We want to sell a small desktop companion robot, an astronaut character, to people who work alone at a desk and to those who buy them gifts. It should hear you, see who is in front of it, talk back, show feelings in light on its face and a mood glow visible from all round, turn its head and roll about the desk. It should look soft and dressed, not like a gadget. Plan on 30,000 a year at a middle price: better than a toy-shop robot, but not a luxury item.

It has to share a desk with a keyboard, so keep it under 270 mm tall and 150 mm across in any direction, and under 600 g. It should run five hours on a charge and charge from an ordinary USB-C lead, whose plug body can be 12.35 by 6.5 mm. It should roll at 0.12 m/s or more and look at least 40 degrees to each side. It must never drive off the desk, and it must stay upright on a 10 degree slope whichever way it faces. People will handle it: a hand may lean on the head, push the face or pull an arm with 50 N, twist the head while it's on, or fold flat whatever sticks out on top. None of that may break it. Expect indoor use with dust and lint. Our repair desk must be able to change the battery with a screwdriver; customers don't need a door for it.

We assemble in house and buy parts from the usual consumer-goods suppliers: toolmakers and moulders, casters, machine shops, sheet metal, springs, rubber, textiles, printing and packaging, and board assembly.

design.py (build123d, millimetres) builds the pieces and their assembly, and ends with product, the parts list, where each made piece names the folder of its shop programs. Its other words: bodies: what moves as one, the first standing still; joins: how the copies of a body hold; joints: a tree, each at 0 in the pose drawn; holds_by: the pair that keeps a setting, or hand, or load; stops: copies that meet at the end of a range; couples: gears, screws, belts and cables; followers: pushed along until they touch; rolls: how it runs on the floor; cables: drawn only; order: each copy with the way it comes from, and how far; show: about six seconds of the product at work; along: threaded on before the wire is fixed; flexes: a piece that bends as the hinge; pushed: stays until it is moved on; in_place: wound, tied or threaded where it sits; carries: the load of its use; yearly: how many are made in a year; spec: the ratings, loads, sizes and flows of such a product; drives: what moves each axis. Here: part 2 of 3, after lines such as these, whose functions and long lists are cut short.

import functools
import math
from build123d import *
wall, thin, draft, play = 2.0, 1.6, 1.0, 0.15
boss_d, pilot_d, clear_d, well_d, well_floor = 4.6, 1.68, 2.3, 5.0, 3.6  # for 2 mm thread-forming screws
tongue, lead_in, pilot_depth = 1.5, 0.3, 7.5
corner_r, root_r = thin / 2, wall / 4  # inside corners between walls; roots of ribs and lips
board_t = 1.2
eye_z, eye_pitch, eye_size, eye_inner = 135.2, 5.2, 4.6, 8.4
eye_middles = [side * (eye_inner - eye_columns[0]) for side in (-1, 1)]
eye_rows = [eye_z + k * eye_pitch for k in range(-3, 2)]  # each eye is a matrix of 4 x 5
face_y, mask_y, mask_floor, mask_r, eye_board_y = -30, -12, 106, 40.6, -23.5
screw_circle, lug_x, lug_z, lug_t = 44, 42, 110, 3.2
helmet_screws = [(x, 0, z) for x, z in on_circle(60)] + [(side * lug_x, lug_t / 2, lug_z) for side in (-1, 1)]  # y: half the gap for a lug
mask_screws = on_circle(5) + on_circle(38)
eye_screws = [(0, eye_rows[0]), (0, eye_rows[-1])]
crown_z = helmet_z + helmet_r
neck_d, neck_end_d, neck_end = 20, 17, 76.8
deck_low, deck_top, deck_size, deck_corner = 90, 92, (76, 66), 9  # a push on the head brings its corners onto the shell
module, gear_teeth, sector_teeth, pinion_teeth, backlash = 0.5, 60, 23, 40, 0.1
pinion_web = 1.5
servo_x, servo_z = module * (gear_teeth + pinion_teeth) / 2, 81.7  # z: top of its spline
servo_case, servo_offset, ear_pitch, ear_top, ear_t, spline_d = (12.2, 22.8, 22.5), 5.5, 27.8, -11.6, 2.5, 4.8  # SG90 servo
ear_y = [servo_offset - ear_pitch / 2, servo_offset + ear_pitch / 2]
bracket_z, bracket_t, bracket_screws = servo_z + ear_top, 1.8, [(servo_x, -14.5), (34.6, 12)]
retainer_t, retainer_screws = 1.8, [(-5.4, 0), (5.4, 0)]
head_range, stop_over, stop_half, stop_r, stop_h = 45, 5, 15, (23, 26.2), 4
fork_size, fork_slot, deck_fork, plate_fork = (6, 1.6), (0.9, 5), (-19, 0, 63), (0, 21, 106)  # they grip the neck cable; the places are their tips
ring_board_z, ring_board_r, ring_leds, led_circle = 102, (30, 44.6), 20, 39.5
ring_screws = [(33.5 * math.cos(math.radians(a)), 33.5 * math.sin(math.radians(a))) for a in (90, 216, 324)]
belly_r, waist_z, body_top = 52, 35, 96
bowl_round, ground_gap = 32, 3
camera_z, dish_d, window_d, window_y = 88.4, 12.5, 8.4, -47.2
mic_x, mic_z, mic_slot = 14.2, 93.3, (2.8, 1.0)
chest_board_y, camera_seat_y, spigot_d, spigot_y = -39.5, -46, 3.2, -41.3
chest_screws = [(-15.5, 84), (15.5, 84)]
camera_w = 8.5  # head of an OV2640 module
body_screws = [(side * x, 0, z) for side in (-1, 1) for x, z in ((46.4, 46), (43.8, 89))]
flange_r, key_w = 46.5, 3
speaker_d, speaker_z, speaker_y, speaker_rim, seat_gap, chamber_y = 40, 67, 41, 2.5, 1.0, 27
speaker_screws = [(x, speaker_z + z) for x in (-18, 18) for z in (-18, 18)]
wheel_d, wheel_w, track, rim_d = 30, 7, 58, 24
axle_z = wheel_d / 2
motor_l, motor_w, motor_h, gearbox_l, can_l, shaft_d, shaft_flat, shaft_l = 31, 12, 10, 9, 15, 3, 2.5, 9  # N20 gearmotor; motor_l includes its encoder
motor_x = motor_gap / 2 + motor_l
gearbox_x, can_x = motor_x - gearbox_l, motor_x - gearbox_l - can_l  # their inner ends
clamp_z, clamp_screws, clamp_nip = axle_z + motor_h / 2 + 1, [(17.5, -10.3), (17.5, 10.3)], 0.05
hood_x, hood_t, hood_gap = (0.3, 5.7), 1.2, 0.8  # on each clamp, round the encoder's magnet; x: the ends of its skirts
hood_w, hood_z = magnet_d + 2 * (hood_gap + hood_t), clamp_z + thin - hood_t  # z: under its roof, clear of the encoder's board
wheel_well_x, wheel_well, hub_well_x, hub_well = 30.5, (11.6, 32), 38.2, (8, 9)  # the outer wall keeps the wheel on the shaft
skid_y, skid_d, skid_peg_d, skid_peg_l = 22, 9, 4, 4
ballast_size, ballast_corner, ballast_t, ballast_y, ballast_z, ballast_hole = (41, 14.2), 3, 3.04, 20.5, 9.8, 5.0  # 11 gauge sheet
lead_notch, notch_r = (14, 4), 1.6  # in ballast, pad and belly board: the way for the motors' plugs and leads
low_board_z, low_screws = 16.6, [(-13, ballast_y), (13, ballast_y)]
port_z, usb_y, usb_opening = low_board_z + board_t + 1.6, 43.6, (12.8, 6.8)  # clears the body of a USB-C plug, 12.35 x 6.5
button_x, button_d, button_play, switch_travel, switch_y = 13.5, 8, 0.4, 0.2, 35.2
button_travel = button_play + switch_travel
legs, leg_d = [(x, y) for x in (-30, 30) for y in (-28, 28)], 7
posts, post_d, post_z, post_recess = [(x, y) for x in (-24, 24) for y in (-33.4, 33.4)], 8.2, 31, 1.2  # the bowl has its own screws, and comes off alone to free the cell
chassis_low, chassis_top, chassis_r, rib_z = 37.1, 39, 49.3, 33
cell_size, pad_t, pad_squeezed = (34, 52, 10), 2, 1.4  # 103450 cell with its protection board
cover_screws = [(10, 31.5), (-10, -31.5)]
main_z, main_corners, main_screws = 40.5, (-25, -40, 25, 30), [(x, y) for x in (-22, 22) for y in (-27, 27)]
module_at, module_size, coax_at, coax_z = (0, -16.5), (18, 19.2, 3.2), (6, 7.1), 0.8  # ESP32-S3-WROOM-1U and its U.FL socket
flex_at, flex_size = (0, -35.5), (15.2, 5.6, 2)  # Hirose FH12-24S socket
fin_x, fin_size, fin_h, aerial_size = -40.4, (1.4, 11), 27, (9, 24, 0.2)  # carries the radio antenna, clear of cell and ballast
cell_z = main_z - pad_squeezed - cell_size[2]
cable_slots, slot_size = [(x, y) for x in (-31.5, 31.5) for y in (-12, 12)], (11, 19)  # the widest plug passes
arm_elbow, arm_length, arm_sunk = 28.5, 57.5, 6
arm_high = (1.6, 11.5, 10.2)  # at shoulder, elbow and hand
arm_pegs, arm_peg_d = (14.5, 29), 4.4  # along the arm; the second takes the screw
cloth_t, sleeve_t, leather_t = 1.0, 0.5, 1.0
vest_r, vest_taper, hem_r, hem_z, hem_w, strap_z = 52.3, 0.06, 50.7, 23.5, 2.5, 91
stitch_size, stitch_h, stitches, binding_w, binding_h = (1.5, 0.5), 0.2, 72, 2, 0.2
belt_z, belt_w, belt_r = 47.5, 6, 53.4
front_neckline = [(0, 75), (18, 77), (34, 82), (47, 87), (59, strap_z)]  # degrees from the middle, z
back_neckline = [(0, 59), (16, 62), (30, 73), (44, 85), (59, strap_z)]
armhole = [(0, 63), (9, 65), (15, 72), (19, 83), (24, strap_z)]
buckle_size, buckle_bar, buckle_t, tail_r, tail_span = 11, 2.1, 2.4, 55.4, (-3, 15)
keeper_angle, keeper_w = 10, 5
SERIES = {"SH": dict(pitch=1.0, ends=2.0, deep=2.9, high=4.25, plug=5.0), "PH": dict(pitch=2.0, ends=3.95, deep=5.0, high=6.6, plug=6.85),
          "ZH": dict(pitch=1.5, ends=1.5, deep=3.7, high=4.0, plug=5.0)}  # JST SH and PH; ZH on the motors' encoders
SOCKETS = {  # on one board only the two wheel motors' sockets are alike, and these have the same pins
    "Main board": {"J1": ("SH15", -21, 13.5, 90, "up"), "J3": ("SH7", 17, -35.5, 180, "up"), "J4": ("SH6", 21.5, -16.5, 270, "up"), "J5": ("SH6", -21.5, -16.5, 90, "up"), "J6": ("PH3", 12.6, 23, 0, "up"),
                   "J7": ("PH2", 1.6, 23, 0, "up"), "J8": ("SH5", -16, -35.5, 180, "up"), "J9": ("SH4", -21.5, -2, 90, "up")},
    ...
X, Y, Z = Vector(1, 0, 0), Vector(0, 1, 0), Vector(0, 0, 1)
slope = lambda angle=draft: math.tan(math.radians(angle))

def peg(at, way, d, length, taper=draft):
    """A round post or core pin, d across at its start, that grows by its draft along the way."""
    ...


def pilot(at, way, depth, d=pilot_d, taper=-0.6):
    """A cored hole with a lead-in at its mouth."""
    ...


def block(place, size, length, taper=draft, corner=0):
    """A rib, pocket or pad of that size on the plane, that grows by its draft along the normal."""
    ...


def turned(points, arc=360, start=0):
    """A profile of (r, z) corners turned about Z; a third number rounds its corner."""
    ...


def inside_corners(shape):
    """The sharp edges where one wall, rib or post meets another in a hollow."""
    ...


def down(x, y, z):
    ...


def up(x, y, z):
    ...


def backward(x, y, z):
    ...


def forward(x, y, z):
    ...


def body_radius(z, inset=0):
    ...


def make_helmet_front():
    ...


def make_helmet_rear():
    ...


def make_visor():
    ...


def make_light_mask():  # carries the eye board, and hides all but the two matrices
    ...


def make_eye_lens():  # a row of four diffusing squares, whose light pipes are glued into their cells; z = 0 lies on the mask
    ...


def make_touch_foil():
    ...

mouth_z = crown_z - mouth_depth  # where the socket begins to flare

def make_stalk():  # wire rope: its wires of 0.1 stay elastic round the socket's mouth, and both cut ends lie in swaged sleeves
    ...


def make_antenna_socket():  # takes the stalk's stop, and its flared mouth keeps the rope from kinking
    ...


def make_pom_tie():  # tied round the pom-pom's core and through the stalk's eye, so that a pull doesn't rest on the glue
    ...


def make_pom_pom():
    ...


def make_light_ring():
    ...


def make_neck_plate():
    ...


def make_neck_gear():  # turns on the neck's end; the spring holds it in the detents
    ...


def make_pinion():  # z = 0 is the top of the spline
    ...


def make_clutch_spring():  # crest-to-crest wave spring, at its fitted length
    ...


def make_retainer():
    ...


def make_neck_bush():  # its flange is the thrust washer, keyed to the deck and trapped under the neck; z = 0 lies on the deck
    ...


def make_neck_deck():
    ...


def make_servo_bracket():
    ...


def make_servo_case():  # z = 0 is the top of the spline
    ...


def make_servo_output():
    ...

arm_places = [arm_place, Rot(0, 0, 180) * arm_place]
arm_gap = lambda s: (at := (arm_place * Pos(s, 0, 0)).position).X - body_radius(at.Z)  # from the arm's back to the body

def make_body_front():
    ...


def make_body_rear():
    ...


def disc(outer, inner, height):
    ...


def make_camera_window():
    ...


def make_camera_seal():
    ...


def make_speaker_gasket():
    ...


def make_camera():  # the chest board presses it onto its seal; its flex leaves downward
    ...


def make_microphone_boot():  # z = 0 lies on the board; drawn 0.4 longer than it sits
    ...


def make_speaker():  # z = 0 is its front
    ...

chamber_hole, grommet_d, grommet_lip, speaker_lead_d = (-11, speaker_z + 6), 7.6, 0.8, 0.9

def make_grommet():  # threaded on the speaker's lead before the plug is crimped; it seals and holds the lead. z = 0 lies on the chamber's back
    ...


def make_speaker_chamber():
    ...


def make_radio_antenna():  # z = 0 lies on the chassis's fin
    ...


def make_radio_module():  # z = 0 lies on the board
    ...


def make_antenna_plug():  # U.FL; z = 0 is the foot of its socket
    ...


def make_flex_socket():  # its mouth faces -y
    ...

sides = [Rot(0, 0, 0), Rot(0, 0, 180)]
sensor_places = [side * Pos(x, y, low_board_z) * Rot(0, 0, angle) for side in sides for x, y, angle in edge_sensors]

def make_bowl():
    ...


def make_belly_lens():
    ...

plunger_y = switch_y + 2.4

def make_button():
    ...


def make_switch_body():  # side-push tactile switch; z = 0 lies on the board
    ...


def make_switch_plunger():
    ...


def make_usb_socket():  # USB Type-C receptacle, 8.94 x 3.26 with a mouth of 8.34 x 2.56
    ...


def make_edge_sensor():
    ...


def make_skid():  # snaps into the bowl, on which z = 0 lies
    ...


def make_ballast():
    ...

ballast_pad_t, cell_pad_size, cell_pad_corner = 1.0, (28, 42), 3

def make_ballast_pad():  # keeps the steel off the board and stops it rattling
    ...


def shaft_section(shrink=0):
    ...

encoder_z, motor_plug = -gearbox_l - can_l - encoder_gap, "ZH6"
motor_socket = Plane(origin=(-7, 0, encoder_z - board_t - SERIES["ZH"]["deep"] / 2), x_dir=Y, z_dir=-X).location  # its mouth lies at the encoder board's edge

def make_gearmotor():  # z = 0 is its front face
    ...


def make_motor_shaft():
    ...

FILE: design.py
tread_low = track / 2 - wheel_w / 2 - motor_x  # wheel and tyre share the motor's z
tread_top = tread_low + wheel_w


def make_wheel():  # dished over the gearbox
    r, middle = rim_d / 2, tread_low + wheel_w / 2
    with BuildPart() as part:
        add(turned([(0, 1), (r - 3.3, 1), (r - 1.8, tread_top - 0.8), (r - 1.6, tread_low), (r - 0.06, tread_low), (r, middle - 0.8), (r + 0.8, middle - 0.8), (r + 0.8, middle + 0.8), (r, middle + 0.8), (r - 0.06, tread_top), (r - 2.6, 2.9), (3.5, 2.9), (3.35, shaft_l - 0.3), (3.05, shaft_l), (0, shaft_l)]))
        extrude(shaft_section(-0.1), amount=shaft_l, dir=Z, mode=Mode.SUBTRACT)
        ribs = [(x * 0.7, shaft_flat - shaft_d / 2 + 0.25) for x in (-1, 1)] + [((shaft_d / 2 + 0.25) * math.cos(a), (shaft_d / 2 + 0.25) * math.sin(a)) for a in map(math.radians, (180, 240, 300, 360))]
        add([peg((x, y, 1), Z, 0.6, shaft_l - 1, 0) for x, y in ribs])  # crush ribs grip the shaft, whose flat carries the torque
        add(peg((0, 0, 1), Z, shaft_d + 2 * lead_in, lead_in + 0.5, -45), mode=Mode.SUBTRACT)
    return part.part


def make_tyre():  # moulded over the wheel
    with BuildPart() as part:
        with BuildSketch(Plane.XZ) as profile:
            Polygon((rim_d / 2 - 0.5, tread_low), (wheel_d / 2, tread_low), (wheel_d / 2, tread_top), (rim_d / 2 - 0.5, tread_top), align=None)
            fillet(profile.vertices().group_by(Axis.X)[-1], 1.2)
        revolve(axis=Axis.Z)
        add(make_wheel(), mode=Mode.SUBTRACT)
    return part.part


def wheel_arch(grow):
    with BuildPart() as part:
        add(peg((wheel_well_x - 10, 0, axle_z), X, wheel_d + 2.8 + 2 * grow, 20, 0))
        add(block(up(wheel_well_x, 0, clamp_z), (wheel_well[0] + 2 * grow, 60), 16, -draft), mode=Mode.INTERSECT)
    return part.part


def make_motor_clamp():  # its arch closes the wheel's well, and its hood keeps the leads off the encoder's magnet
    with BuildPart() as part:
        with BuildSketch(Plane.XY.offset(clamp_z)):
            with Locations((can_x + 9.5, 0)):
                RectangleRounded(19, 26.4, 3)
            with Locations((hub_well_x, 0)):
                RectangleRounded(*[v + 2.8 for v in hub_well], 2.4)
            with Locations(*clamp_screws):
                Circle(clear_d / 2, mode=Mode.SUBTRACT)
        extrude(amount=thin)
        add(wheel_arch(1.5))
        add(wheel_arch(0), mode=Mode.SUBTRACT)
        for x in (can_x + 1.2, gearbox_x + 0.4):  # ribs nip the can over the inner saddle, and the gearbox over the outer one
            add(block(up(x, 0, axle_z + motor_h / 2 - clamp_nip), (1.3, motor_w - 1), clamp_z - axle_z - motor_h / 2 + clamp_nip))
        for y in (-1, 1):  # cheeks that centre it on the motor
            add(block(up(can_x + 7, y * (motor_w / 2 + 0.85), clamp_z - 3.8), (10, 1.2), 3.8))
        with BuildSketch(Plane.YZ.offset(hood_x[0])) as roof:
            with Locations((0, hood_z + hood_t / 2)):
                Rectangle(hood_w, hood_t)
            fillet(roof.vertices().group_by(Axis.Y)[-1], corner_r)
        extrude(amount=can_x - hood_x[0])
        add([block(down(sum(hood_x) / 2, y * (hood_w - hood_t) / 2, hood_z), (hood_x[1] - hood_x[0], hood_t), hood_z - axle_z, -draft) for y in (-1, 1)])
    return part.part


tray_size, tray_floor, cell_lead_x = (cell_size[0] + 1, cell_size[1] + 1), cell_z - pad_squeezed, -10


def make_chassis():
    with BuildPart() as part:
        with BuildSketch(Plane.XY.offset(chassis_low)):
            Circle(chassis_r)
            with Locations(*cable_slots):
                RectangleRounded(*slot_size, 4, mode=Mode.SUBTRACT)
        extrude(amount=chassis_top - chassis_low)
        add(turned([(flange_r - play - 1.5, chassis_low), (flange_r - play - 1.4, rib_z), (flange_r - play - lead_in, rib_z), (flange_r - play, waist_z), (flange_r - play, chassis_low)]))  # centres the body
        fillet(inside_corners(part.part), root_r)
        add(block(up(0, 0, tray_floor), [v + 2 * thin for v in tray_size], chassis_low - tray_floor, draft, 2.6))
        add([peg((x, y, tray_floor), Z, boss_d - 0.2, chassis_low - tray_floor, 0.7) for x, y in cover_screws])
        add([block(up(x, y - math.copysign(2.3, y), tray_floor), (3, 3), chassis_low - tray_floor) for x, y in cover_screws])
        add(block(down(fin_x, 0, chassis_top + fin_h), fin_size, fin_h, 0.5))
        fillet(inside_corners(part.part), corner_r)
        for (x, y), (post_x, post_y) in zip(legs, posts):  # a collar round the screw's head and three ribs take each leg's load to its post
            leg, post = Vector(x, y, rib_z), Vector(post_x, post_y, rib_z)
            rim = lambda at: at + Vector(at.X, at.Y).normalized() * (flange_r - 1 - math.hypot(at.X, at.Y))
            add(peg(leg, Z, leg_d, chassis_low - rib_z))
            add([block(Plane(origin=(a + b) / 2, x_dir=b - a, z_dir=Z), ((b - a).length, 1.4), chassis_low - rib_z) for a, b in ((leg, post), (leg, rim(leg)), (post, rim(post)))])
            add(peg((x, y, chassis_low), -Z, boss_d - 0.2, chassis_low - rib_z), mode=Mode.SUBTRACT)
        add(block(down(0, -flange_r + 0.5, chassis_low), (key_w - 2 * play, 4.6), 2, 0))
        for x, y in posts:  # bosses that enter the bowl's posts
            add(peg((x, y, post_z), Z, boss_d, chassis_low - post_z))
            add(pilot((x, y, post_z), Z, 6.8), mode=Mode.SUBTRACT)
        for x, y in legs:  # sockets for the deck's legs
            add(turned([(leg_d / 2 + 0.1, 0), (leg_d / 2 + 1.3, 0), (leg_d / 2 + 1.3, 1.3), (leg_d / 2 + 0.4, 1.3)]).moved(Pos(x, y, chassis_top)))
            add(peg((x, y, chassis_top), -Z, clear_d, 3, 0), mode=Mode.SUBTRACT)
        for x, y in main_screws:
            add([peg((x, y, main_z), -Z, boss_d, main_z - chassis_top), peg((x, y, main_z - 6.4), Z, boss_d, 3.2)])
            add(pilot((x, y, main_z), -Z, 6.4), mode=Mode.SUBTRACT)
        add([pilot((x, y, tray_floor), Z, pilot_depth) for x, y in cover_screws], mode=Mode.SUBTRACT)
        add(block(down(0, 0, chassis_top), tray_size, chassis_top - tray_floor, draft, 1), mode=Mode.SUBTRACT)  # the cell's bay opens downward
        add(block(down(cell_lead_x, tray_size[1] / 2 + 1, chassis_low), (6, 4), chassis_low - tray_floor), mode=Mode.SUBTRACT)  # for its lead
    return part.part


def make_cell_cover():  # z = 0 lies on the bay's rim
    with BuildPart() as part:
        with BuildSketch():
            RectangleRounded(*[v + 2 * thin for v in tray_size], 2.6)
            for x, y in cover_screws:
                with Locations((x, y - math.copysign(2.5, y))):
                    RectangleRounded(9, 11, 3)
            with Locations(*cover_screws):
                Circle(clear_d / 2, mode=Mode.SUBTRACT)
        extrude(amount=-wall)
        add(block(Plane.XY, tray_size, 0.7, -15, 1) - block(Plane.XY, [v - 2.4 for v in tray_size], 0.7, draft, 1))  # locates it in the bay
    return part.part


def make_cell():
    with BuildPart() as part:
        Box(*cell_size, align=(Align.CENTER, Align.CENTER, Align.MIN))
        fillet(part.edges().filter_by(Axis.Y), 2.5)
    return part.part


def make_cell_pad():  # soft, so that it holds the cell with 6 N and leaves it room to swell
    with BuildPart() as part:
        add(block(Plane.XY, cell_pad_size, pad_t, 0, cell_pad_corner))
    return part.part



BOARD_PLACES = {
    "Main board": Pos(0, 0, main_z),
    "Charge board": Pos(0, 0, low_board_z),
    "Belly board": Pos(0, 0, low_board_z) * Rot(0, 0, 180),
    "Chest board": Plane(origin=(0, chest_board_y, camera_z), x_dir=-X, z_dir=Y).location,
    "Eye board": forward(0, eye_board_y + board_t, eye_z).location,
    "Ring board": Pos(0, 0, ring_board_z + board_t) * Rot(0, 180, 0),
}
BOARD_HOLES = {
    "Main board": main_screws, "Charge board": low_screws, "Belly board": low_screws,
    "Chest board": [(-x, z - camera_z) for x, z in chest_screws], "Eye board": [(x, z - eye_z) for x, z in eye_screws], "Ring board": [(-x, y) for x, y in ring_screws],
}
board_hole_d, mic_port_d, mic_ports = 2.2, 0.5, [(side * mic_x, mic_z - camera_z) for side in (-1, 1)]


def bare_board(name, outline):
    with BuildPart() as part:
        extrude(outline, amount=board_t, dir=Z)
        with Locations(*[(x, y, board_t) for x, y in BOARD_HOLES[name]]):
            Hole(board_hole_d / 2)
    return part.part


def rounded(corners, radius):
    with BuildSketch() as sketch:
        Polygon(*corners, align=None)
        fillet(sketch.vertices(), radius)
    return sketch.sketch


def rectangle(x0, y0, x1, y1):
    return [(x0, y0), (x1, y0), (x1, y1), (x0, y1)]


def make_main_board():
    return bare_board("Main board", rounded(rectangle(*main_corners), 2))


def low_outline(*end, notched=False):
    """A board that reaches past the wheel wells and between the posts to the outer sensors; end: its corners at the shell."""
    inner = 13.6
    notch = [(lead_notch[0] / 2, inner + lead_notch[1]), (lead_notch[0] / 2, inner)] if notched else []
    wing = [*notch, (22.5, inner), (22.5, 18), (37.4, 18), (37.4, 21.8), (31.5, 29.7), (27.5, 28.4), (21.5, 28.4), (19, 30.9), (19, 37.2)]
    return rounded([*wing, *end, *[(-x, y) for x, y in wing[::-1]]], 1)


def make_charge_board():
    return bare_board("Charge board", low_outline((8, 37.2), (6.2, 42.45), (-6.2, 42.45)))


def make_belly_board():
    return bare_board("Belly board", low_outline((7, 41), (-7, 41), notched=True))


def make_chest_board():
    with BuildPart() as part:
        add(bare_board("Chest board", rounded(rectangle(-19, -10, 19, 7.5), 1.5)))
        with Locations(*[(x, y, board_t) for x, y in mic_ports]):
            Hole(mic_port_d / 2)
    return part.part


def make_eye_board():
    return bare_board("Eye board", rounded(rectangle(-28, -26, 28, 9), 2))


def make_ring_board():
    with BuildSketch() as outline:
        Circle(ring_board_r[1])
        Circle(ring_board_r[0], mode=Mode.SUBTRACT)
        with Locations((-lug_x - 1, 0), (lug_x + 1, 0)):
            RectangleRounded(10, lug_t + 1, 1, mode=Mode.SUBTRACT)
    return bare_board("Ring board", outline.sketch)


def socket_size(kind):
    s = SERIES[kind[:2]]
    return s, int(kind[2:]) * s["pitch"] + s["ends"]


def plug_body(kind, grow=0):
    s, length = socket_size(kind)
    with BuildPart() as part:
        with BuildSketch(Plane.XY.offset(s["high"] + 2 - s["plug"])):
            Rectangle(length - 1.2 + grow, s["deep"] - 1.2 + grow)
            with Locations((0, s["deep"] / 4)):
                Rectangle(1.2 + grow, s["deep"] / 2 + grow)  # key
        extrude(amount=s["plug"])
    return part.part


@functools.cache
def make_socket(kind):
    s, length = socket_size(kind)
    with BuildPart() as part:
        Box(length, s["deep"], s["high"], align=(Align.CENTER, Align.CENTER, Align.MIN))
        add(plug_body(kind, -0.04), mode=Mode.SUBTRACT)  # grips its plug
    return part.part


@functools.cache
def make_plug(kind):
    return plug_body(kind)


def socket_place(board, ref):
    kind, x, y, angle, way = SOCKETS[board][ref]
    s = SERIES[kind[:2]]
    stance = {"up": Pos(0, 0, board_t), "down": Rot(0, 180, 0), "side": Pos(0, s["high"] / 2, board_t + s["deep"] / 2) * Rot(90, 0, 0)}[way]
    return BOARD_PLACES[board] * Pos(x, y) * Rot(0, 0, angle) * stance


def sockets_of(kind):
    return [(board, ref) for board, sockets in SOCKETS.items() for ref, socket in sockets.items() if socket[0] == kind]


@functools.cache
def make_screw(length):  # pan head, thread-forming
    with BuildPart() as part:
        add(turned([(0, -length), (0.2, -length), (1, 1.6 - length), (1, 0), (1.9, 0), (1.9, 0.96), (1.3, 1.66), (0, 1.66)]))
        for size in ((2.2, 0.5), (0.5, 2.2)):
            add(block(down(0, 0, 1.66), size, 0.9, -10), mode=Mode.SUBTRACT)
    return part.part


# Arms and clothes

@functools.cache
def arm_skin(inset=0):
    """A teardrop turned about a line that lies behind the arm's flat back."""
    with BuildSketch() as outline:
        corners = [(s, arm_sunk + high) for s, high in zip((0, arm_elbow, arm_length), arm_high)]
        Polygon(*[(s, -r) for s, r in corners], *corners[::-1], align=None)
        for s, radius in ((0, 6), (arm_elbow, 18), (arm_length, 12)):
            fillet([v for v in outline.vertices() if abs(v.X - s) < 0.01 and abs(v.Y) > arm_sunk], radius)
        if inset:
            offset(amount=-inset, kind=Kind.INTERSECTION)
        split(bisect_by=Plane.XZ)
    with BuildPart() as part:
        revolve(outline.sketch.moved(Pos(0, 0, -arm_sunk) * Rot(90, 0, 0)), axis=Axis((0, 0, -arm_sunk), X))
    return part.part


arm_inset = sleeve_t + 0.05
washer_z = -arm_gap(arm_pegs[1]) - wall - 0.35


def make_arm():
    with BuildPart() as shell:
        add(arm_skin(arm_inset))
        add(arm_skin(arm_inset + thin), mode=Mode.SUBTRACT)
        split(bisect_by=Plane.XY)
    with BuildPart() as posts:
        add([peg((s, 0, 0.2 - arm_gap(s)), Z, 6, 14) for s in arm_pegs])
        add([block(up(s, 0, 0.3), (0.9, 34), 14, 0.6) for s in arm_pegs] + [block(up(sum(arm_pegs) / 2, 0, 0.3), (arm_pegs[1] - arm_pegs[0], 0.9), 14, 0.6)])  # ribs tie the posts to the shell
        add(arm_skin(arm_inset + 0.5), mode=Mode.INTERSECT)
    with BuildPart() as part:
        add([shell.part, posts.part])
        add([peg((s, 0, washer_z), Z, arm_peg_d, 0.5 - washer_z - arm_gap(s), 0) for s in arm_pegs])
        add([peg((arm_pegs[0], 0, washer_z), Z, 2.2, 8, -0.5), pilot((arm_pegs[1], 0, washer_z), Z, 11)], mode=Mode.SUBTRACT)
    return part.part


def make_sleeve():
    with BuildPart() as part:
        add(arm_skin())
        add(arm_skin(sleeve_t), mode=Mode.SUBTRACT)
        split(bisect_by=Plane.XY)
    return part.part


def make_arm_washer():
    return disc(6, 2.7, 0.5)


vest_radius = lambda z: vest_r - vest_taper * (z - belt_z)


def cut_out(line, facing, lower=0):
    """All above a neckline or armhole, cut square to the cloth; facing: degrees from the front."""
    points = [(-a, z) for a, z in line[:0:-1]] + line
    with BuildPart() as part:
        for reach in (20, 60):
            with BuildSketch(Plane.XZ.rotated((0, 0, facing)).offset(reach)):
                with BuildLine():
                    edge = [(reach * slope(a), z - lower) for a, z in points]
                    add(Edge.make_spline([Vector(p) for p in edge], parameters=list(range(len(edge)))))
                    Polyline(edge[-1], (edge[-1][0], strap_z + 5), (edge[0][0], strap_z + 5), edge[0])
                make_face()
        loft(ruled=True)
    return part.part


def cloth_cone(thickness):
    return turned([(vest_r, belt_z), (vest_r + thickness, belt_z), (vest_radius(strap_z) + thickness, strap_z - 0.1), (vest_radius(strap_z), strap_z - 0.1)], 180, 180)


def bodice(neckline, bound=False):
    with BuildPart() as part:
        add(cloth_cone(cloth_t + binding_h * bound))
        if bound:  # the binding stands proud along the neckline
            add(turned([(vest_radius(z) + cloth_t + more, z) for z, more in ((belt_z - 1, 0), (belt_z - 1, 1), (strap_z + 1, 1), (strap_z + 1, 0))], 200, 170) - cut_out(neckline, 0, binding_w), mode=Mode.SUBTRACT)
        add([cut_out(neckline, 0), cut_out(armhole, 90), cut_out(armhole, -90)], mode=Mode.SUBTRACT)
    return part.part


def make_vest_front():
    return bodice(front_neckline, bound=True)


def make_vest_back():  # cut low, to leave the grille free
    return bodice(back_neckline)


def skirt_skin(grow, past=0):
    with BuildPart() as part:
        with BuildSketch(Plane.XZ):
            with BuildLine():
                hem = [(hem_r + grow + 0.3, hem_z), (hem_r + grow + 0.8, hem_z + hem_w), (hem_r + grow + 0.55, hem_z + hem_w + 0.3)]
                ThreePointArc(hem[-1], (vest_r + grow - 0.05, waist_z), (vest_r + grow, belt_z))
                ends = [(vest_r + grow, belt_z + past)] * bool(past) + [(0, belt_z + past), (0, hem_z - past)] + [(hem[0][0], hem_z - past)] * bool(past)
                Polyline((vest_r + grow, belt_z), *ends, *hem)
            make_face()
        revolve(axis=Axis.Z)
    return part.part


def make_skirt():  # the vest below the belt, alike front and back, with its stitched hem
    stitch = block(forward(0, -hem_r - cloth_t - 0.4, hem_z + hem_w - 0.6), stitch_size, 0.3 + stitch_h, 0)
    with BuildPart() as part:
        add(skirt_skin(cloth_t))
        add(skirt_skin(0, 1), mode=Mode.SUBTRACT)
        split(bisect_by=Plane.XZ)
        add([stitch.moved(Rot(0, 0, (k + 0.5) * 180 / stitches - 90)) for k in range(stitches)])
    return part.part


def band(r, thickness, width, start, arc):
    """A strip rolled about Z, its middle at z = 0; start: degrees from the front."""
    with BuildPart() as part:
        add(turned(rectangle(r, -width / 2, r + thickness, width / 2), arc, start - 90))
    return part.part


strap_w, strap_r, strap_arc = 4, body_radius(strap_z) + 0.05, 62
belt_arc, stud_d = 359, 1.4


def make_shoulder_strap():
    return band(strap_r, sleeve_t, strap_w, -strap_arc / 2, strap_arc)


tab_span, tab_t = (-66, -59.5), 0.8  # degrees from the middle of the back


def make_strap_tab():  # hook tape, sewn to a strap's rear end; it clings to the vest
    face = [(vest_radius(z) + cloth_t, z) for z in (strap_z - 6, strap_z - 0.1)] + [(strap_r + sleeve_t, z) for z in (strap_z + 1, strap_z + strap_w - 0.5)]
    with BuildPart() as part:
        add(turned(face + [(r + tab_t, z) for r, z in face[::-1]], tab_span[1] - tab_span[0], (tab_span[0] - tab_span[1]) / 2))
    return part.part


def make_belt():
    return band(belt_r, leather_t, belt_w, (360 - belt_arc) / 2, belt_arc)


def make_belt_tail():
    with BuildPart() as part:
        add(band(tail_r, leather_t, belt_w, tail_span[0], tail_span[1] - tail_span[0]))
        add(peg((0, -tail_r + 1, 0), -Y, stud_d + 0.2, 3, 0), mode=Mode.SUBTRACT)
    return part.part


keeper_inside, keeper_high = belt_w + 2, tail_r + leather_t - belt_r


def make_belt_keeper():  # z = 0 is its inner face
    with BuildPart() as part:
        with BuildSketch(Plane.YZ) as profile:
            for grow, mode in ((leather_t, Mode.ADD), (0, Mode.SUBTRACT)):
                with Locations((0, -keeper_high)):
                    RectangleRounded(keeper_inside + 2 * grow, 2 * (keeper_high + grow), leather_t + grow, mode=mode)
            split(bisect_by=Plane.XZ.offset(keeper_high), keep=Keep.BOTTOM)
        extrude(amount=keeper_w / 2, both=True)
    return part.part


def make_buckle():  # z = 0 lies on the belt; the tail lies on its heel and over the stud
    window, heel = buckle_size - 2 * buckle_bar, tail_r - belt_r - leather_t - 0.3
    with BuildPart() as part:
        add(block(Plane.XY, (buckle_size, buckle_size), buckle_t, -3, 2.4))
        fillet(part.edges().group_by(Axis.Z)[-1], 0.7)
        add(block(up(3, 0, heel), (window + 6, window), buckle_t, 3, 0.8), mode=Mode.SUBTRACT)
        add(block(up(-2.3, 0, 0), (2, window - 0.4), heel, 3, 0.6), mode=Mode.SUBTRACT)
        add(peg((0, 0, heel), Z, stud_d, buckle_t - heel, -3))
    return part.part


def screw_at(at, way):
    """The place of a screw whose head bears at that point and whose shank points that way."""
    return Plane(origin=at, z_dir=-way).location


motor_places = [Plane(origin=(s * motor_x, 0, axle_z), x_dir=Y, z_dir=s * X).location for s in (1, -1)]  # the robot's left, then its right
servo_place = Pos(servo_x, 0, servo_z)
module_place, flex_place = Pos(*module_at, main_z + board_t), Pos(*flex_at, main_z + board_t)
coax_place = module_place * Pos(*coax_at, coax_z)
aerial_place = Pos(fin_x + fin_size[0] / 2, 0, chassis_top + fin_h) * Rot(0, -0.5, 0) * Plane(origin=(0, 0, -aerial_size[1] / 2 - 1), x_dir=Y, z_dir=X).location

if __name__ == "__main__":
    long_screw, medium_screw, short_screw = make_screw(10), make_screw(8), make_screw(6)
    gearmotor, motor_shaft, wheel, tyre, motor_clamp, skid = make_gearmotor(), make_motor_shaft(), make_wheel(), make_tyre(), make_motor_clamp(), make_skid()
    ballast, ballast_pad, edge_sensor, cell_pad, eye_lens, boot = make_ballast(), make_ballast_pad(), make_edge_sensor(), make_cell_pad(), make_eye_lens(), make_microphone_boot()
    arm, sleeve, arm_washer, skirt, strap = make_arm(), make_sleeve(), make_arm_washer(), make_skirt(), make_shoulder_strap()
    switch_place = Pos(button_x, switch_y, low_board_z + board_t)
    assembly = Compound(children=[
        Pos() * make_bowl(),  # Bowl-1
        *[side * Pos(0, skid_y, ground_gap) * skid for side in sides],  # Skid
        Pos() * make_belly_lens(),  # Belly lens-1
        Pos() * make_button(),  # Button-1
        *[side * Pos(0, ballast_y, ballast_z + k * ballast_t) * ballast for k in (0, 1) for side in sides],  # Ballast
        *[side * Pos(0, ballast_y, low_board_z - ballast_pad_t) * ballast_pad for side in sides],  # Ballast pad
        BOARD_PLACES["Charge board"] * make_charge_board(),  # Charge board-1
        BOARD_PLACES["Belly board"] * make_belly_board(),  # Belly board-1
        *[place * edge_sensor for place in sensor_places],  # Edge sensor
        Pos(0, usb_y, low_board_z + board_t) * make_usb_socket(),  # USB socket-1
        switch_place * make_switch_body(),  # Switch body-1
        switch_place * make_switch_plunger(),  # Switch plunger-1
        *[side * screw_at((x, y, low_board_z + board_t), -Z) * medium_screw for side in sides for x, y in low_screws],  # Low board screw
        *[place * gearmotor for place in motor_places],  # Gearmotor
        *[place * motor_shaft for place in motor_places],  # Motor shaft
        *[place * wheel for place in motor_places],  # Wheel
        *[place * tyre for place in motor_places],  # Tyre
        *[side * motor_clamp for side in sides],  # Motor clamp
        *[side * screw_at((x, y, clamp_z + thin), -Z) * short_screw for side in sides for x, y in clamp_screws],  # Clamp screw
        Pos() * make_chassis(),  # Chassis-1
        *[Pos(0, 0, z) * cell_pad for z in (tray_floor, main_z - pad_t)],  # Cell pad
        Pos(0, 0, cell_z) * make_cell(),  # Cell-1
        Pos(0, 0, tray_floor) * make_cell_cover(),  # Cell cover-1
        *[screw_at((x, y, tray_floor - wall), Z) * medium_screw for x, y in cover_screws],  # Cell cover screw
        BOARD_PLACES["Main board"] * make_main_board(),  # Main board-1
        module_place * make_radio_module(),  # Radio module-1
        flex_place * make_flex_socket(),  # Flex socket-1
        *[screw_at((x, y, main_z + board_t), -Z) * short_screw for x, y in main_screws],  # Main board screw
        aerial_place * make_radio_antenna(),  # Radio antenna-1
        coax_place * make_antenna_plug(),  # Antenna plug-1
        Pos() * make_neck_deck(),  # Neck deck-1
        *[screw_at((x, y, chassis_low), Z) * medium_screw for x, y in legs],  # Deck screw
        *[screw_at((x, y, post_z - wall), Z) * medium_screw for x, y in posts],  # Bowl screw
        Pos(0, 0, deck_top) * make_neck_bush(),  # Neck bush-1
        Pos() * make_servo_bracket(),  # Servo bracket-1
        servo_place * make_servo_case(),  # Servo case-1
        servo_place * make_servo_output(),  # Servo output-1
        servo_place * make_pinion(),  # Pinion-1
        servo_place * Pos(0, 0, pinion_web) * short_screw,  # Pinion screw-1
        *[screw_at((servo_x, y, bracket_z - ear_t), Z) * medium_screw for y in ear_y],  # Servo screw
        *[screw_at((x, y, bracket_z), Z) * medium_screw for x, y in bracket_screws],  # Bracket screw
        Pos() * make_neck_plate(),  # Neck plate-1
        Pos() * make_neck_gear(),  # Neck gear-1
        Pos(0, 0, neck_end) * make_clutch_spring(),  # Clutch spring-1
        Pos(0, 0, neck_end - retainer_t) * make_retainer(),  # Retainer-1
        *[screw_at((x, y, neck_end - retainer_t), Z) * medium_screw for x, y in retainer_screws],  # Retainer screw
        BOARD_PLACES["Ring board"] * make_ring_board(),  # Ring board-1
        *[screw_at((x, y, ring_board_z + board_t), -Z) * short_screw for x, y in ring_screws],  # Ring board screw
        Pos() * make_light_ring(),  # Light ring-1
        Pos() * make_helmet_front(),  # Helmet front-1
        Pos() * make_visor(),  # Visor-1
        Pos() * make_touch_foil(),  # Touch foil-1
        Pos() * make_light_mask(),  # Light mask-1
        *[forward(x, face_y, eye_z).location * eye_lens for x in eye_middles],  # Eye lens
        *[forward(x, face_y, z).location * eye_lens for x in eye_middles for z in eye_rows if z != eye_z],  # Unlit eye lens
        BOARD_PLACES["Eye board"] * make_eye_board(),  # Eye board-1
        *[screw_at((x, eye_board_y + board_t, z), -Y) * short_screw for x, z in eye_screws],  # Eye board screw
        *[screw_at((x, mask_y + thin, z), -Y) * short_screw for x, z in mask_screws],  # Mask screw
        Pos() * make_antenna_socket(),  # Antenna socket-1
        Pos() * make_helmet_rear(),  # Helmet rear-1
        *[screw_at((x, well_floor, z), -Y) * long_screw for x, gap, z in helmet_screws],  # Helmet screw
        Pos() * make_stalk(),  # Stalk-1
        Pos() * make_pom_pom(),  # Pom pom-1
        Pos() * make_pom_tie(),  # Pom tie-1
        Pos() * make_body_front(),  # Body front-1
        forward(0, window_y, camera_z).location * make_camera_window(),  # Camera window-1
        backward(0, camera_seat_y, camera_z).location * make_camera_seal(),  # Camera seal-1
        forward(0, chest_board_y, camera_z).location * make_camera(),  # Camera-1
        *[forward(side * mic_x, chest_board_y, mic_z).location * boot for side in (-1, 1)],  # Microphone boot
        BOARD_PLACES["Chest board"] * make_chest_board(),  # Chest board-1
        *[screw_at((x, chest_board_y + board_t, z), -Y) * short_screw for x, z in chest_screws],  # Chest board screw
        Pos() * make_body_rear(),  # Body rear-1
        forward(0, speaker_y + seat_gap, speaker_z).location * make_speaker_gasket(),  # Speaker gasket-1
        forward(0, speaker_y, speaker_z).location * make_speaker(),  # Speaker-1
        Pos() * make_speaker_chamber(),  # Speaker chamber-1
        forward(chamber_hole[0], chamber_y, chamber_hole[1]).location * make_grommet(),  # Grommet-1
        *[screw_at((x, speaker_y - speaker_rim + 1 - thin, z), Y) * short_screw for x, z in speaker_screws],  # Speaker screw
        *[screw_at((x, well_floor, z), -Y) * long_screw for x, y, z in body_screws],  # Body screw

        *[place * arm for place in arm_places],  # Arm
        *[place * sleeve for place in arm_places],  # Sleeve
        *[place * Pos(arm_pegs[1], 0, washer_z - 0.5) * arm_washer for place in arm_places],  # Arm washer
        *[place * screw_at((arm_pegs[1], 0, washer_z - 0.5), Z) * short_screw for place in arm_places],  # Arm screw
        Pos() * make_vest_front(),  # Vest front-1
        sides[1] * make_vest_back(),  # Vest back-1
        *[side * skirt for side in sides],  # Vest skirt
        *[side * Pos(0, 0, strap_z + strap_w / 2 - 0.1) * Rot(0, 0, 90) * strap for side in sides],  # Shoulder strap
        *[Rot(0, 0, 90 + side * sum(tab_span) / 2) * make_strap_tab() for side in (1, -1)],  # Strap tab
        Pos(0, 0, belt_z) * make_belt(),  # Belt-1
        forward(0, -belt_r - leather_t, belt_z).location * make_buckle(),  # Buckle-1
        Pos(0, 0, belt_z) * make_belt_tail(),  # Belt tail-1
        Rot(0, 0, keeper_angle) * forward(0, -tail_r - leather_t, belt_z).location * make_belt_keeper(),  # Belt keeper-1
        *[socket_place(*at) * make_socket("SH2") for at in sockets_of("SH2")],  # Socket SH2
        *[socket_place(*at) * make_socket("SH3") for at in sockets_of("SH3")],  # Socket SH3
        *[socket_place(*at) * make_socket("SH4") for at in sockets_of("SH4")],  # Socket SH4
        *[socket_place(*at) * make_socket("SH5") for at in sockets_of("SH5")],  # Socket SH5
        *[socket_place(*at) * make_socket("SH6") for at in sockets_of("SH6")],  # Socket SH6
        *[socket_place(*at) * make_socket("SH7") for at in sockets_of("SH7")],  # Socket SH7
        *[socket_place(*at) * make_socket("SH15") for at in sockets_of("SH15")],  # Socket SH15
        *[socket_place(*at) * make_socket("PH2") for at in sockets_of("PH2")],  # Socket PH2
        *[socket_place(*at) * make_socket("PH3") for at in sockets_of("PH3")],  # Socket PH3
        *[socket_place(*at) * make_plug("SH2") for at in sockets_of("SH2")],  # Plug SH2
        *[socket_place(*at) * make_plug("SH3") for at in sockets_of("SH3")],  # Plug SH3
        *[socket_place(*at) * make_plug("SH4") for at in sockets_of("SH4")],  # Plug SH4
        *[socket_place(*at) * make_plug("SH5") for at in sockets_of("SH5")],  # Plug SH5
        *[socket_place(*at) * make_plug("SH6") for at in sockets_of("SH6")],  # Plug SH6
        *[socket_place(*at) * make_plug("SH7") for at in sockets_of("SH7")],  # Plug SH7
        *[socket_place(*at) * make_plug("SH15") for at in sockets_of("SH15")],  # Plug SH15
        *[socket_place(*at) * make_plug("PH2") for at in sockets_of("PH2")],  # Plug PH2
        *[socket_place(*at) * make_plug("PH3") for at in sockets_of("PH3")],  # Plug PH3
        *[place * motor_socket * make_plug(motor_plug) for place in motor_places],  # Plug ZH6
    ])


def copies(name, last, first=1):
    return [f"{name}-{k}" for k in range(first, last + 1)]


def connector(half, board, ref):
    kind = SOCKETS[board][ref][0]
    return f"{half} {kind}-{sockets_of(kind).index((board, ref)) + 1}"


def connectors(half, *boards):
    return [connector(half, board, ref) for board in boards for ref in SOCKETS[board]]


def made(name, material, finish, **more):
    return {name: {"folder": name.lower().replace(" ", "_"), "material": material, "finish": finish, **more}}


def bought(name, what, finish, material, grams, **more):
    return {name: {"bought": what, "finish": finish, "material": material, "grams": grams, **more}}


def put(names, way=None, travel=60):
    return {"put": [names] if isinstance(names, str) else names, **({"from": tuple(way), "travel": travel} if way is not None else {})}


def group(name, *steps):
    return {"group": name, "steps": list(steps)}


def fitted(board, *more):
    """A board with its sockets soldered on."""
    normal = Plane(BOARD_PLACES[board]).z_dir
    under = next(iter(SOCKETS[board].values()))[4] == "down"
    return group(board.lower(), put(f"{board}-1"), put(connectors("Socket", board), -normal if under else normal, 12), *more)


def plugged(board, *refs):
    return [put(connector("Plug", board, ref), Plane(socket_place(board, ref)).z_dir, 45) for ref in refs]


def reached(ref, side):
    """A plug of the main board, brought to its socket at the board's edge from that side."""
    return [{"put": [connector("Plug", "Main board", ref)], "path": [(0, 0, 7), tuple(side * 45)]}]


def plug_end(body, board, ref, leaving):
    """Where a lead meets its plug, the way it runs there, and the way its cores lie side by side."""
    place = Plane(socket_place(board, ref))
    return body, place.origin + place.z_dir * (SERIES[SOCKETS[board][ref][0][:2]]["high"] + 2), place.z_dir * (1 if leaving else -1), place.x_dir


def via(body, at, way, across=None):
    return body, Vector(at), Vector(way).normalized(), across


def lead(d, colour, *points):
    return {"d": d, "finish": f"{colour} plastic", "through": [[body, tuple(at), tuple(way)] for body, at, way, across in points]}


def pair(d, colour, *points):
    """A harness as two strands: the supply with its signals, and the black return beside it."""
    strands, side, last = ([], []), None, None
    for body, at, way, across in points:
        if side:  # the cores keep their lie round each bend
            side = side - (last + way) * side.dot(way) / max(1 + last.dot(way), 0.01)
        across = across or side
        across = (across - way * across.dot(way)).normalized()
        side, last = -across if side and across.dot(side) < 0 else across, way
        for strand, sign in zip(strands, (1, -1)):
            strand.append((body, at + side * sign * 0.6 * d, way, None))
    return [lead(d, colour, *strands[0]), lead(d, "black", *strands[1])]


white, black, cloth_blue, hide = "#f1f0ec plastic", "#101012 plastic", "#2a4596 fabric", "#2b2a2e leather"
servo_name, motor_name, switch_name = "SG90 micro servo, 5 V 0.65 A, 0.16 N m, with potentiometer", "N20 gear motor 150:1, 5 V 0.55 A stall, 100 rpm, with Hall encoder, 31 long", "Alps SKRT side-push tactile switch, 12 V 50 mA"
SCREWS = {6: ["Clamp", "Main board", "Pinion", "Ring board", "Eye board", "Mask", "Chest board", "Speaker", "Arm"], 8: ["Low board", "Cell cover", "Deck", "Bowl", "Servo", "Bracket", "Retainer"], 10: ["Helmet", "Body"]}
KINDS = sorted({socket[0] for sockets in SOCKETS.values() for socket in sockets.values()})
piece_list = [
    *[made(name, "PC-ABS", white) for name in ("Bowl", "Body front", "Body rear", "Helmet front", "Helmet rear", "Arm", "Button", "Neck plate")],
    *[made(name, "PC-ABS", "#8a8d92 plastic") for name in ("Chassis", "Neck deck", "Servo bracket", "Motor clamp", "Cell cover")],
    *[made(name, "ABS", black) for name in ("Light mask", "Speaker chamber")],
    *[made(name, "acetal (POM)", white) for name in ("Neck bush", "Pinion", "Retainer", "Antenna socket")],
    made("Neck gear", "PA6", "#e9e2c8 plastic"), made("Skid", "acetal (POM)", black), made("Wheel", "ABS", "#55575b plastic"), made("Tyre", "TPE", "black rubber"),
    made("Visor", "PC", "#06060c clear"), made("Light ring", "PC", "#a8ffcf plastic"), made("Eye lens", "acrylic", "#18b4ff plastic"), made("Belly lens", "PC", "#8fb8ff plastic"),
    made("Unlit eye lens", "acrylic", black, folder="eye_lens"),  # the same moulding, with its LEDs off
    made("Camera window", "acrylic", "#06060c clear"), made("Microphone boot", "silicone", "black rubber"), made("Grommet", "silicone", "black rubber"),
    *[made(name, "foam", "black foam") for name in ("Camera seal", "Speaker gasket", "Ballast pad", "Cell pad")],
    made("Ballast", "steel DC01", "zinc steel"), made("Buckle", "zinc", "brass"),
    *[made(name, "fabric", cloth_blue) for name in ("Vest front", "Vest back", "Vest skirt")],
    *[made(name, "fabric", "#ecebe8 fabric") for name in ("Sleeve", "Shoulder strap")],
    *[made(name, "leather", hide) for name in ("Belt", "Belt tail", "Belt keeper")],  # imitation leather
    *[made(name, "FR4", "green plastic") for name in ("Main board", "Charge board", "Belly board", "Chest board")],
    *[made(name, "FR4", black) for name in ("Eye board", "Ring board")],
    bought("Gearmotor", motor_name, "steel", "steel", 10.5), bought("Motor shaft", motor_name, "steel", "steel", 0.7),
    bought("Servo case", servo_name, "#2450c8 plastic", "ABS", 8.7),
    bought("Servo output", servo_name, white, "PA6", 0.3),
    bought("Cell", "103450 lithium-ion cell, 3.7 V 2000 mAh, with protection board and NTC thermistor", "aluminium", "aluminium", 38),
    bought("Speaker", "speaker 40 mm, 4 ohm 3 W", "blackened steel", "steel", 16),
    bought("Camera", "OV2640 camera module, 2.8 V and 1.2 V, 0.13 W, on a 24-way flex 120 long", black, "ABS", 0.8),
    bought("Flex socket", "Hirose FH12-24S-0.5SH flex socket, 24 pins", "#efe9d6 plastic", "PA6", 0.3),
    bought("Radio module", "ESP32-S3-WROOM-1U-N16R2 radio module, 3.3 V", "stainless steel", "FR4", 2.4),
    bought("Edge sensor", "TCRT5000 reflective infrared sensor", black, "PC", 0.4),
    bought("USB socket", "USB-C receptacle, 16 pins, 5 V 3 A", "stainless steel", "stainless steel", 0.7),
    bought("Switch body", switch_name, "steel", "PA6", 0.1), bought("Switch plunger", switch_name, black, "PA6", 0.01),
    bought("Touch foil", "self-adhesive copper foil electrode 30 x 12, with lead", "copper", "copper", 0.3),
    bought("Radio antenna", "self-adhesive 2.4 GHz flex antenna with U.FL lead", black, "PET", 0.1), bought("Antenna plug", "U.FL plug", "brass", "brass", 0.05),
    bought("Clutch spring", "crest-to-crest wave spring, wound to order: 22.4 x 17.6, six turns of 0.15, free length 7, 6 N at 3", "stainless steel", "stainless steel", 0.9),
    bought("Pom pom", "polyester fur pom-pom, 40 mm", "#f6f5f2 felt", "felt", 2.5),
    bought("Stalk", "7 x 7 stainless wire rope 0.9 in black nylon 1.2, with swaged eye and stop, 150 N", black, "stainless steel", 0.5, flexible=True),
    bought("Pom tie", "polyester twine, 0.8 mm, 150 N", "#f6f5f2 fabric", "fabric", 0.01),
    bought("Strap tab", "hook tape, 6 mm", cloth_blue, "fabric", 0.03),
    *[bought(f"Socket {kind}", f"JST {kind[:2]} socket, {kind[2:]} pins", "#efe9d6 plastic", "PA6", 0.2) for kind in KINDS],
    *[bought(f"Plug {kind}", f"JST {kind[:2]} keyed plug, {kind[2:]} pins", white, "PA6", 0.1) for kind in (*KINDS, motor_plug)],
    *[{f"{name} screw": {"bought": f"TAPPING 2x{length}"}} for length, names in SCREWS.items() for name in names],
    {"Arm washer": {"bought": "ISO7089 M2.5"}},
]
head_boards = ("Eye board", "Ring board")
eye_lenses = copies("Eye lens", 2) + copies("Unlit eye lens", 2 * len(eye_rows) - 2)

product = {
    "name": "Astronaut desk companion robot",
    "yearly": 30000,
    "pieces": {name: piece for entry in piece_list for name, piece in entry.items()},
    "bodies": {
        "frame": ["Bowl-1"],
        "left wheel": ["Motor shaft-1", "Wheel-1", "Tyre-1"],
        "right wheel": ["Motor shaft-2", "Wheel-2", "Tyre-2"],
        "head": ["Neck plate-1", "Neck gear-1", "Clutch spring-1", "Retainer-1", *copies("Retainer screw", 2), "Ring board-1", *copies("Ring board screw", 3), "Light ring-1", "Helmet front-1", "Visor-1", "Touch foil-1",
                 "Light mask-1", *eye_lenses, "Eye board-1", *copies("Eye board screw", 2), *copies("Mask screw", 4), "Antenna socket-1", "Helmet rear-1", *copies("Helmet screw", 4),
                 *connectors("Socket", *head_boards), *connectors("Plug", *head_boards)],
        "pinion": ["Servo output-1", "Pinion-1", "Pinion screw-1"],
        "antenna": ["Stalk-1", "Pom pom-1", "Pom tie-1"],
        "button": ["Button-1"],
        "plunger": ["Switch plunger-1"],
    },
    "joins": [
        *[[f"Skid-{k}", "Bowl-1", "snap"] for k in (1, 2)], ["Belly lens-1", "Bowl-1", "glue"],
        *[[f"Wheel-{k}", f"Motor shaft-{k}", "press"] for k in (1, 2)], *[[f"Tyre-{k}", f"Wheel-{k}", "overmould"] for k in (1, 2)],
        *[[f"Edge sensor-{k}", "Charge board-1" if k < 4 else "Belly board-1", "solder"] for k in range(1, 7)], ["USB socket-1", "Charge board-1", "solder"], ["Switch body-1", "Charge board-1", "solder"],
        ["Cell pad-1", "Cell cover-1", "glue"], ["Cell pad-2", "Main board-1", "glue"], ["Grommet-1", "Speaker chamber-1", "snap"],
        ["Radio module-1", "Main board-1", "solder"], ["Flex socket-1", "Main board-1", "solder"], ["Antenna plug-1", "Radio module-1", "press"], ["Radio antenna-1", "Chassis-1", "glue"],
        ["Neck bush-1", "Neck deck-1", "press"], ["Visor-1", "Helmet front-1", "glue"], ["Touch foil-1", "Helmet front-1", "glue"],
        *[[lens, "Light mask-1", "glue"] for lens in eye_lenses], ["Stalk-1", "Antenna socket-1", "press"], ["Pom pom-1", "Stalk-1", "glue"], ["Pom tie-1", "Pom pom-1", "tie"],
        ["Camera window-1", "Body front-1", "glue"], ["Camera seal-1", "Body front-1", "glue"], ["Speaker gasket-1", "Body rear-1", "glue"],
        *[[f"Sleeve-{k}", f"Arm-{k}", "glue"] for k in (1, 2)],
        ["Vest front-1", "Vest back-1", "sew"], ["Vest skirt-1", "Vest skirt-2", "sew"], ["Vest front-1", "Vest skirt-1", "sew"], ["Vest back-1", "Vest skirt-2", "sew"],
        *[[f"Shoulder strap-{k}", other, "sew"] for k in (1, 2) for other in ("Vest front-1", f"Strap tab-{k}")],
        *[[tab, "Vest back-1", "sew"] for tab in copies("Strap tab", 2)],  # hook and loop, which opens for undressing
        ["Belt-1", "Vest skirt-1", "sew"], ["Buckle-1", "Belt-1", "glue"], ["Belt keeper-1", "Vest skirt-1", "sew"], ["Belt tail-1", "Belt keeper-1", "sew"],
        *[[connector("Socket", board, ref), f"{board}-1", "solder"] for board in SOCKETS for ref in SOCKETS[board]],
        *[[connector("Plug", board, ref), connector("Socket", board, ref), "press"] for board in SOCKETS for ref in SOCKETS[board]],  # a friction lock, pulled by hand
        *[[f"Plug {motor_plug}-{k}", f"Gearmotor-{k}", "press"] for k in (1, 2)],
    ],
    "joints": [
        {"name": "left wheel", "type": "hinge", "on": "frame", "moves": "left wheel", "at": [track / 2, 0, axle_z], "axis": [1, 0, 0]},
        {"name": "right wheel", "type": "hinge", "on": "frame", "moves": "right wheel", "at": [-track / 2, 0, axle_z], "axis": [1, 0, 0]},
        {"name": "head turn", "type": "hinge", "on": "frame", "moves": "head", "at": [0, 0, deck_top], "axis": [0, 0, 1], "range": [-head_range, head_range]},
        {"name": "neck servo", "type": "hinge", "on": "frame", "moves": "pinion", "at": [servo_x, 0, servo_z], "axis": [0, 0, 1]},
        {"name": "antenna sway", "type": "hinge", "on": "head", "moves": "antenna", "at": [0, 0, mouth_z], "axis": [0, 1, 0], "range": [-30, 30], "flexes": "Stalk-1"},  # it bends along its length and in any direction
        {"name": "power button", "type": "slide", "on": "frame", "moves": "button", "at": [button_x, plunger_y, port_z], "axis": [0, -1, 0], "range": [0, button_travel], "holds_by": "hand"},
        {"name": "power switch", "type": "slide", "on": "frame", "moves": "plunger", "at": [button_x, plunger_y, port_z], "axis": [0, -1, 0], "range": [0, switch_travel]},
    ],
    "stops": [{"joint": "power button", "at": 0, "between": ["Button-1", "Bowl-1"]}, {"joint": "power switch", "at": switch_travel, "between": ["Switch plunger-1", "Switch body-1"]}],
    "followers": [{"joint": "power switch", "between": ["Switch plunger-1", "Button-1"], "pushed": True}],  # the switch's own spring brings it back
    "couples": [{"follows": "neck servo", "drive": "head turn", "ratio": -gear_teeth / pinion_teeth, "between": ["Pinion-1", "Neck gear-1"]}],
    "drives": [
        {"joint": "left wheel", "by": ["Gearmotor-1", "Motor shaft-1"], "rated": 0.03, "peak": 0.05, "speed": 600},  # peak: at the driver's limit of 0.25 A
        {"joint": "right wheel", "by": ["Gearmotor-2", "Motor shaft-2"], "rated": 0.03, "peak": 0.05, "speed": 600},
        {"joint": "head turn", "by": ["Servo case-1", "Servo output-1"], "rated": 0.045, "peak": 0.09, "speed": 120},  # peak: where the detent clutch starts to slip; its gear is counted with the head
    ],
    "rolls": {"along": [0, -1, 0], "wheels": [["left wheel", "Tyre-1"], ["right wheel", "Tyre-2"]]},
    # Rails. VBUS: USB-C, 5 V 1.5 A, to the TP4056, which charges the cell alone at 0.6 A between 8 and 44 C and ends at 0.06 A, and through a diode to VSYS.
    # VBAT: protected cell, 3.7 V, through a resettable fuse that holds 2 A; a transistor joins it to VSYS only while VBUS is absent. Plugged in, the wheels are locked out.
    # VSYS: 3.4 to 4.7 V, to the main board on three pins each way: 1.9 A at most in use, 2.7 A for the moment before a stall is cut.
    # +3V3: regulator, 0.6 A, for both processors, microphones, encoders and sensors. +2V8 and +1V2: regulators, 0.3 A, for the camera.
    # +5V: MT3608 step-up converter behind a load switch, 1.5 A, for eyes, ring and touch sensor (held to 0.25 A while motors run, 0.9 A at most).
    # +5VM: the same behind a current shunt and a switch of its own, for wheel motors (limited to 0.25 A each) and servo (0.65 A at stall).
    # Motion processor: wheel motors by a DRV8833C and their encoders, J4 and J5; servo pulse, J6; front edge sensors, J3; rear edge sensors and plugged-in signal, J1.
    # It pulses the sensors' emitters and subtracts the daylight. Radio module: speaker by a MAX98357A on VSYS, J7; microphones by I2S, J8; camera's parallel port and clock, J10;
    # eyes, ring and touch foil, J9, through the neck; belly light, J3; USB data and charging signal, J1.
    # Stop: a latch holds +5VM on. The button or a watchdog reset clears it in hardware, and the motion processor on stall, pickup or tipping; the face stays lit.
    # At a desk's edge the latch stays set, since the wheels coast while their driver sleeps: the motion processor brakes them by shorting the windings, then backs away.
    # Holding the button for 5 s makes the STM6601 switch every rail off, whatever the firmware does; the robot then draws 0.05 mA.
    "cables": [  # each harness of up to fifteen cores is drawn as two strands, with the loop that lets its shell lie in a nest beside the robot
        *pair(1.3, "red", via("frame", (cell_lead_x, cell_size[1] / 2, cell_z + 3), Y, Z), via("frame", (-3.5, 32.5, 32), X), via("frame", (2.5, 38, 31), Y), via("frame", (-3.5, 43.5, 31), -X),
              via("frame", (-10.5, 38.5, 32.5), (-0.6, -1, 0)), plug_end("frame", "Charge board", "J2", False)),
        *pair(1.5, "red", plug_end("frame", "Charge board", "J3", True), via("frame", (0, 4.5, 24.1), -Y), via("frame", (-6.5, -2.5, 24.1), -X), via("frame", (-13, 4, 24.1), Y), via("frame", (-13.5, 14, 24), (-0.1, 1, 0)),
              via("frame", (-20, 20.5, 23.5), -X, Y), via("frame", (-30, 20, 31), (-0.3, -0.2, 1), X), via("frame", (-32, 17, 44), Z), via("frame", (-34, 15, 66), Z), via("frame", (-27.5, 14, 73), X), via("frame", (-21, 13.5, 66), -Z), plug_end("frame", "Main board", "J1", False)),
        *[strand for s, ref, place in zip((1, -1), ("J4", "J5"), motor_places) for strand in pair(
            1.1, "yellow", via("frame", (place * motor_socket * Pos(0, 0, SERIES["ZH"]["high"] + 2)).position, -Y, X), via("frame", (s * 4.5, -16.7, 18.7), Z),
            via("frame", (s * 9, -17, 23.2), (s, -0.1, 0)), via("frame", (s * 24, -18.8, 25.5), (s, 0, 0.6), Y), via("frame", (s * 33.5, -14, 42), Z),
            via("frame", (s * 37, -14, 57), Z), via("frame", (s * 29.5, -16, 65), -s * X), plug_end("frame", "Main board", ref, False))],
        *pair(1.1, "blue", plug_end("frame", "Belly board", "J1", True), via("frame", (17, -31, 29.5), (1, 1, 0.1)), via("frame", (24.5, -23, 30), (1, 0.8, 0.2)), via("frame", (29.5, -19, 38), Z), via("frame", (29, -20.5, 48), (-0.1, -0.1, 1)),
              via("frame", (24, -22, 69), (-0.3, -0.3, 1)), via("frame", (20, -29, 75), (-0.4, -1, 0)), via("frame", (17, -35.5, 66), -Z), plug_end("frame", "Main board", "J3", False)),
        *pair(1.2, "orange", via("frame", (servo_x, servo_offset - servo_case[1] / 2, 57), (0, -1, 0.1), X), via("frame", (19, -11.5, 58), -X), via("frame", (13.5, -4, 59), Y), via("frame", (12.6, 16, 60), Y),
              plug_end("frame", "Main board", "J6", False)),
        *pair(speaker_lead_d, "red", via("frame", (chamber_hole[0], speaker_y - 3.8, chamber_hole[1]), -Y, Z), via("frame", (chamber_hole[0], chamber_y - 2, chamber_hole[1]), -Y), via("frame", (-11, 17, 64), -Z),
              via("frame", (-10, 11, 55), -Y), via("frame", (-7, 5, 60), Z), via("frame", (-3, 12, 68), (0.3, 1, 0)), via("frame", (1.6, 23, 58), -Z), plug_end("frame", "Main board", "J7", False)),
        *pair(1.0, "white", plug_end("frame", "Chest board", "J1", True), via("frame", (-7, -24, 72), -Z), via("frame", (-8, -16, 54), Y), via("frame", (-11, -10, 62), Z), via("frame", (-15, -24, 70), -Y), plug_end("frame", "Main board", "J8", False)),
        lead(0.3, "orange", via("frame", (0, chest_board_y - 0.5, camera_z - camera_w / 2), -Z), via("frame", (0, chest_board_y - 0.5, 76), -Z), via("frame", (0, -34, 70), Y), via("frame", (0, -14, 69), Y), via("frame", (0, -9, 63), -Z),
             via("frame", (0, -14, 57), -Y), via("frame", (0, -38, 52), -Y), via("frame", (0, -44, 47), -Z), via("frame", (0, flex_at[1] - flex_size[1] / 2, main_z + board_t + 0.8), Y)),  # the camera's flex
        *pair(1.0, "red", plug_end("frame", "Main board", "J9", True), via("frame", (-25, -1.5, 54), (-1, 0, 1), Y), via("frame", (-28, 0, 61), Z, Y), via("frame", Vector(deck_fork) + Z * 3, X, Z), via("head", (0, 0, 76), Z, Y), via("head", (0, 1, 94), Z),
              via("head", Vector(plate_fork) - Z * 3, Y, Z), via("head", (-1, 30, 113), Z), via("head", (-6, 12, 122), -Y), plug_end("head", "Eye board", "J1", False)),
        *pair(1.1, "green", plug_end("head", "Eye board", "J2", True), via("head", (12, 6, 123), (0.3, 1, 0.6)), via("head", (20, 24, 127), (0.3, 0.8, -1)), plug_end("head", "Ring board", "J1", False)),
        lead(1.1, "grey", via("frame", (coax_place * Pos(0, 3.2, 1.85)).position, Y), via("frame", (1, -1, 47), -X), via("frame", (-14, -8, 47), (-1, -0.2, 0)), via("frame", (-32, -7.5, 43), (-1, 0.3, 0)),
             via("frame", (aerial_place * Pos(0, 2.5 - aerial_size[1] / 2, aerial_size[2])).position, (-1, 0.6, 0))),  # coaxial, to the radio antenna
        lead(0.8, "yellow", via("head", (0, -8, crown_z - 2.8), (0, 0.2, -1)), via("head", (0, -4, 140), -Z), plug_end("head", "Eye board", "J3", False)),  # the touch foil's own lead
    ],
    "order": [
        put("Bowl-1"), put(copies("Skid", 2), -Z, 15), {"put": ["Belly lens-1"], "path": [(0, 8, 0), (0, 0, 30)]}, {"put": ["Button-1"], "path": [(0, -11, 0), (0, 0, 30)]},
        put(copies("Ballast", 2), Z), put(copies("Ballast", 4, 3), Z), put(copies("Ballast pad", 2), Z),
        fitted("Charge board", put(copies("Edge sensor", 3), -Z, 12), put("USB socket-1", Z, 12), put(["Switch body-1", "Switch plunger-1"], Z, 12)),
        fitted("Belly board", put(copies("Edge sensor", 6, 4), -Z, 12)),
        put("@charge board", Z), put("@belly board", Z), put(copies("Low board screw", 4), Z),
        *[step for k, out in ((1, X), (2, -X)) for step in (
            group(f"wheel {k}", put(f"Wheel-{k}"), {"put": [f"Tyre-{k}"], "in_place": "poured"}),  # injected round the wheel in its mould
            group(f"drive {k}", put([f"Gearmotor-{k}", f"Motor shaft-{k}"]), put(f"@wheel {k}", out, 20), put(f"Plug {motor_plug}-{k}", -Y, 12)), put(f"@drive {k}", Z), put(f"Motor clamp-{k}", Z))],
        put(copies("Clamp screw", 4), Z), {"put": [connector("Plug", "Charge board", "J3")], "path": [(0, -4, 0), (0, 0, 30)]}, *plugged("Belly board", "J1"),
        group("servo", put(["Servo case-1", "Servo output-1"]), put("Servo bracket-1", Z, 30), put(copies("Servo screw", 2), -Z, 30), put("Pinion-1", Z, 15), put("Pinion screw-1", Z, 15)),
        fitted("Ring board"), fitted("Eye board"),
        group("eyes", put("Light mask-1"), put(eye_lenses, -Y, 30), put("@eye board", Y, 30), put(copies("Eye board screw", 2), Y, 30), *plugged("Eye board", "J1", "J2")),
        group("antenna", put("Antenna socket-1"), {"put": ["Stalk-1"], "in_place": "threaded"}, put("Pom pom-1", Z, 30), {"put": ["Pom tie-1"], "in_place": "tied"}),  # the stop is swaged on after threading
        group("face", put("Helmet front-1"), put("Visor-1", Y), put("@eyes", Y), put(copies("Mask screw", 4), Y, 30), {"put": ["Touch foil-1"], "path": [(0, 0, -1.5), (0, 30, 0)]}, *plugged("Eye board", "J3"), put("@antenna", Y, 30)),
        group("head and neck", put("Neck deck-1"), put("Neck bush-1", Z, 20), put("@servo", -Z), put(copies("Bracket screw", 2), -Z), put("Neck plate-1", Z, 40), put("Neck gear-1", -Z), put("Clutch spring-1", -Z),
              put("Retainer-1", -Z), put(copies("Retainer screw", 2), -Z), put("@ring board", Z, 30), put(copies("Ring board screw", 3), Z, 30), *plugged("Ring board", "J1"), put("Light ring-1", Z, 30),
              put("@face", -Y), put("Helmet rear-1", Y), put(copies("Helmet screw", 4), Y)),
        fitted("Main board", put(["Radio module-1", "Flex socket-1"], Z, 12), put("Cell pad-2", -Z, 12)), group("cover", put("Cell cover-1"), put("Cell pad-1", Z, 12)),
        group("top", put("Chassis-1"), put("@main board", Z), put(copies("Main board screw", 4), Z), put("Radio antenna-1", X, 12), put("Antenna plug-1", Z, 30),
              put("@head and neck", Z), put(copies("Deck screw", 4), -Z), *reached("J6", Y), *reached("J9", -X - Y * 0.6), put("Cell-1", -Z), put("@cover", -Z), put(copies("Cell cover screw", 2), -Z)),
        *plugged("Charge board", "J2"), put("@top", Z), put(copies("Bowl screw", 4), -Z), *reached("J1", -X), *reached("J3", -Y), *reached("J4", X), *reached("J5", -X),
        fitted("Chest board"),
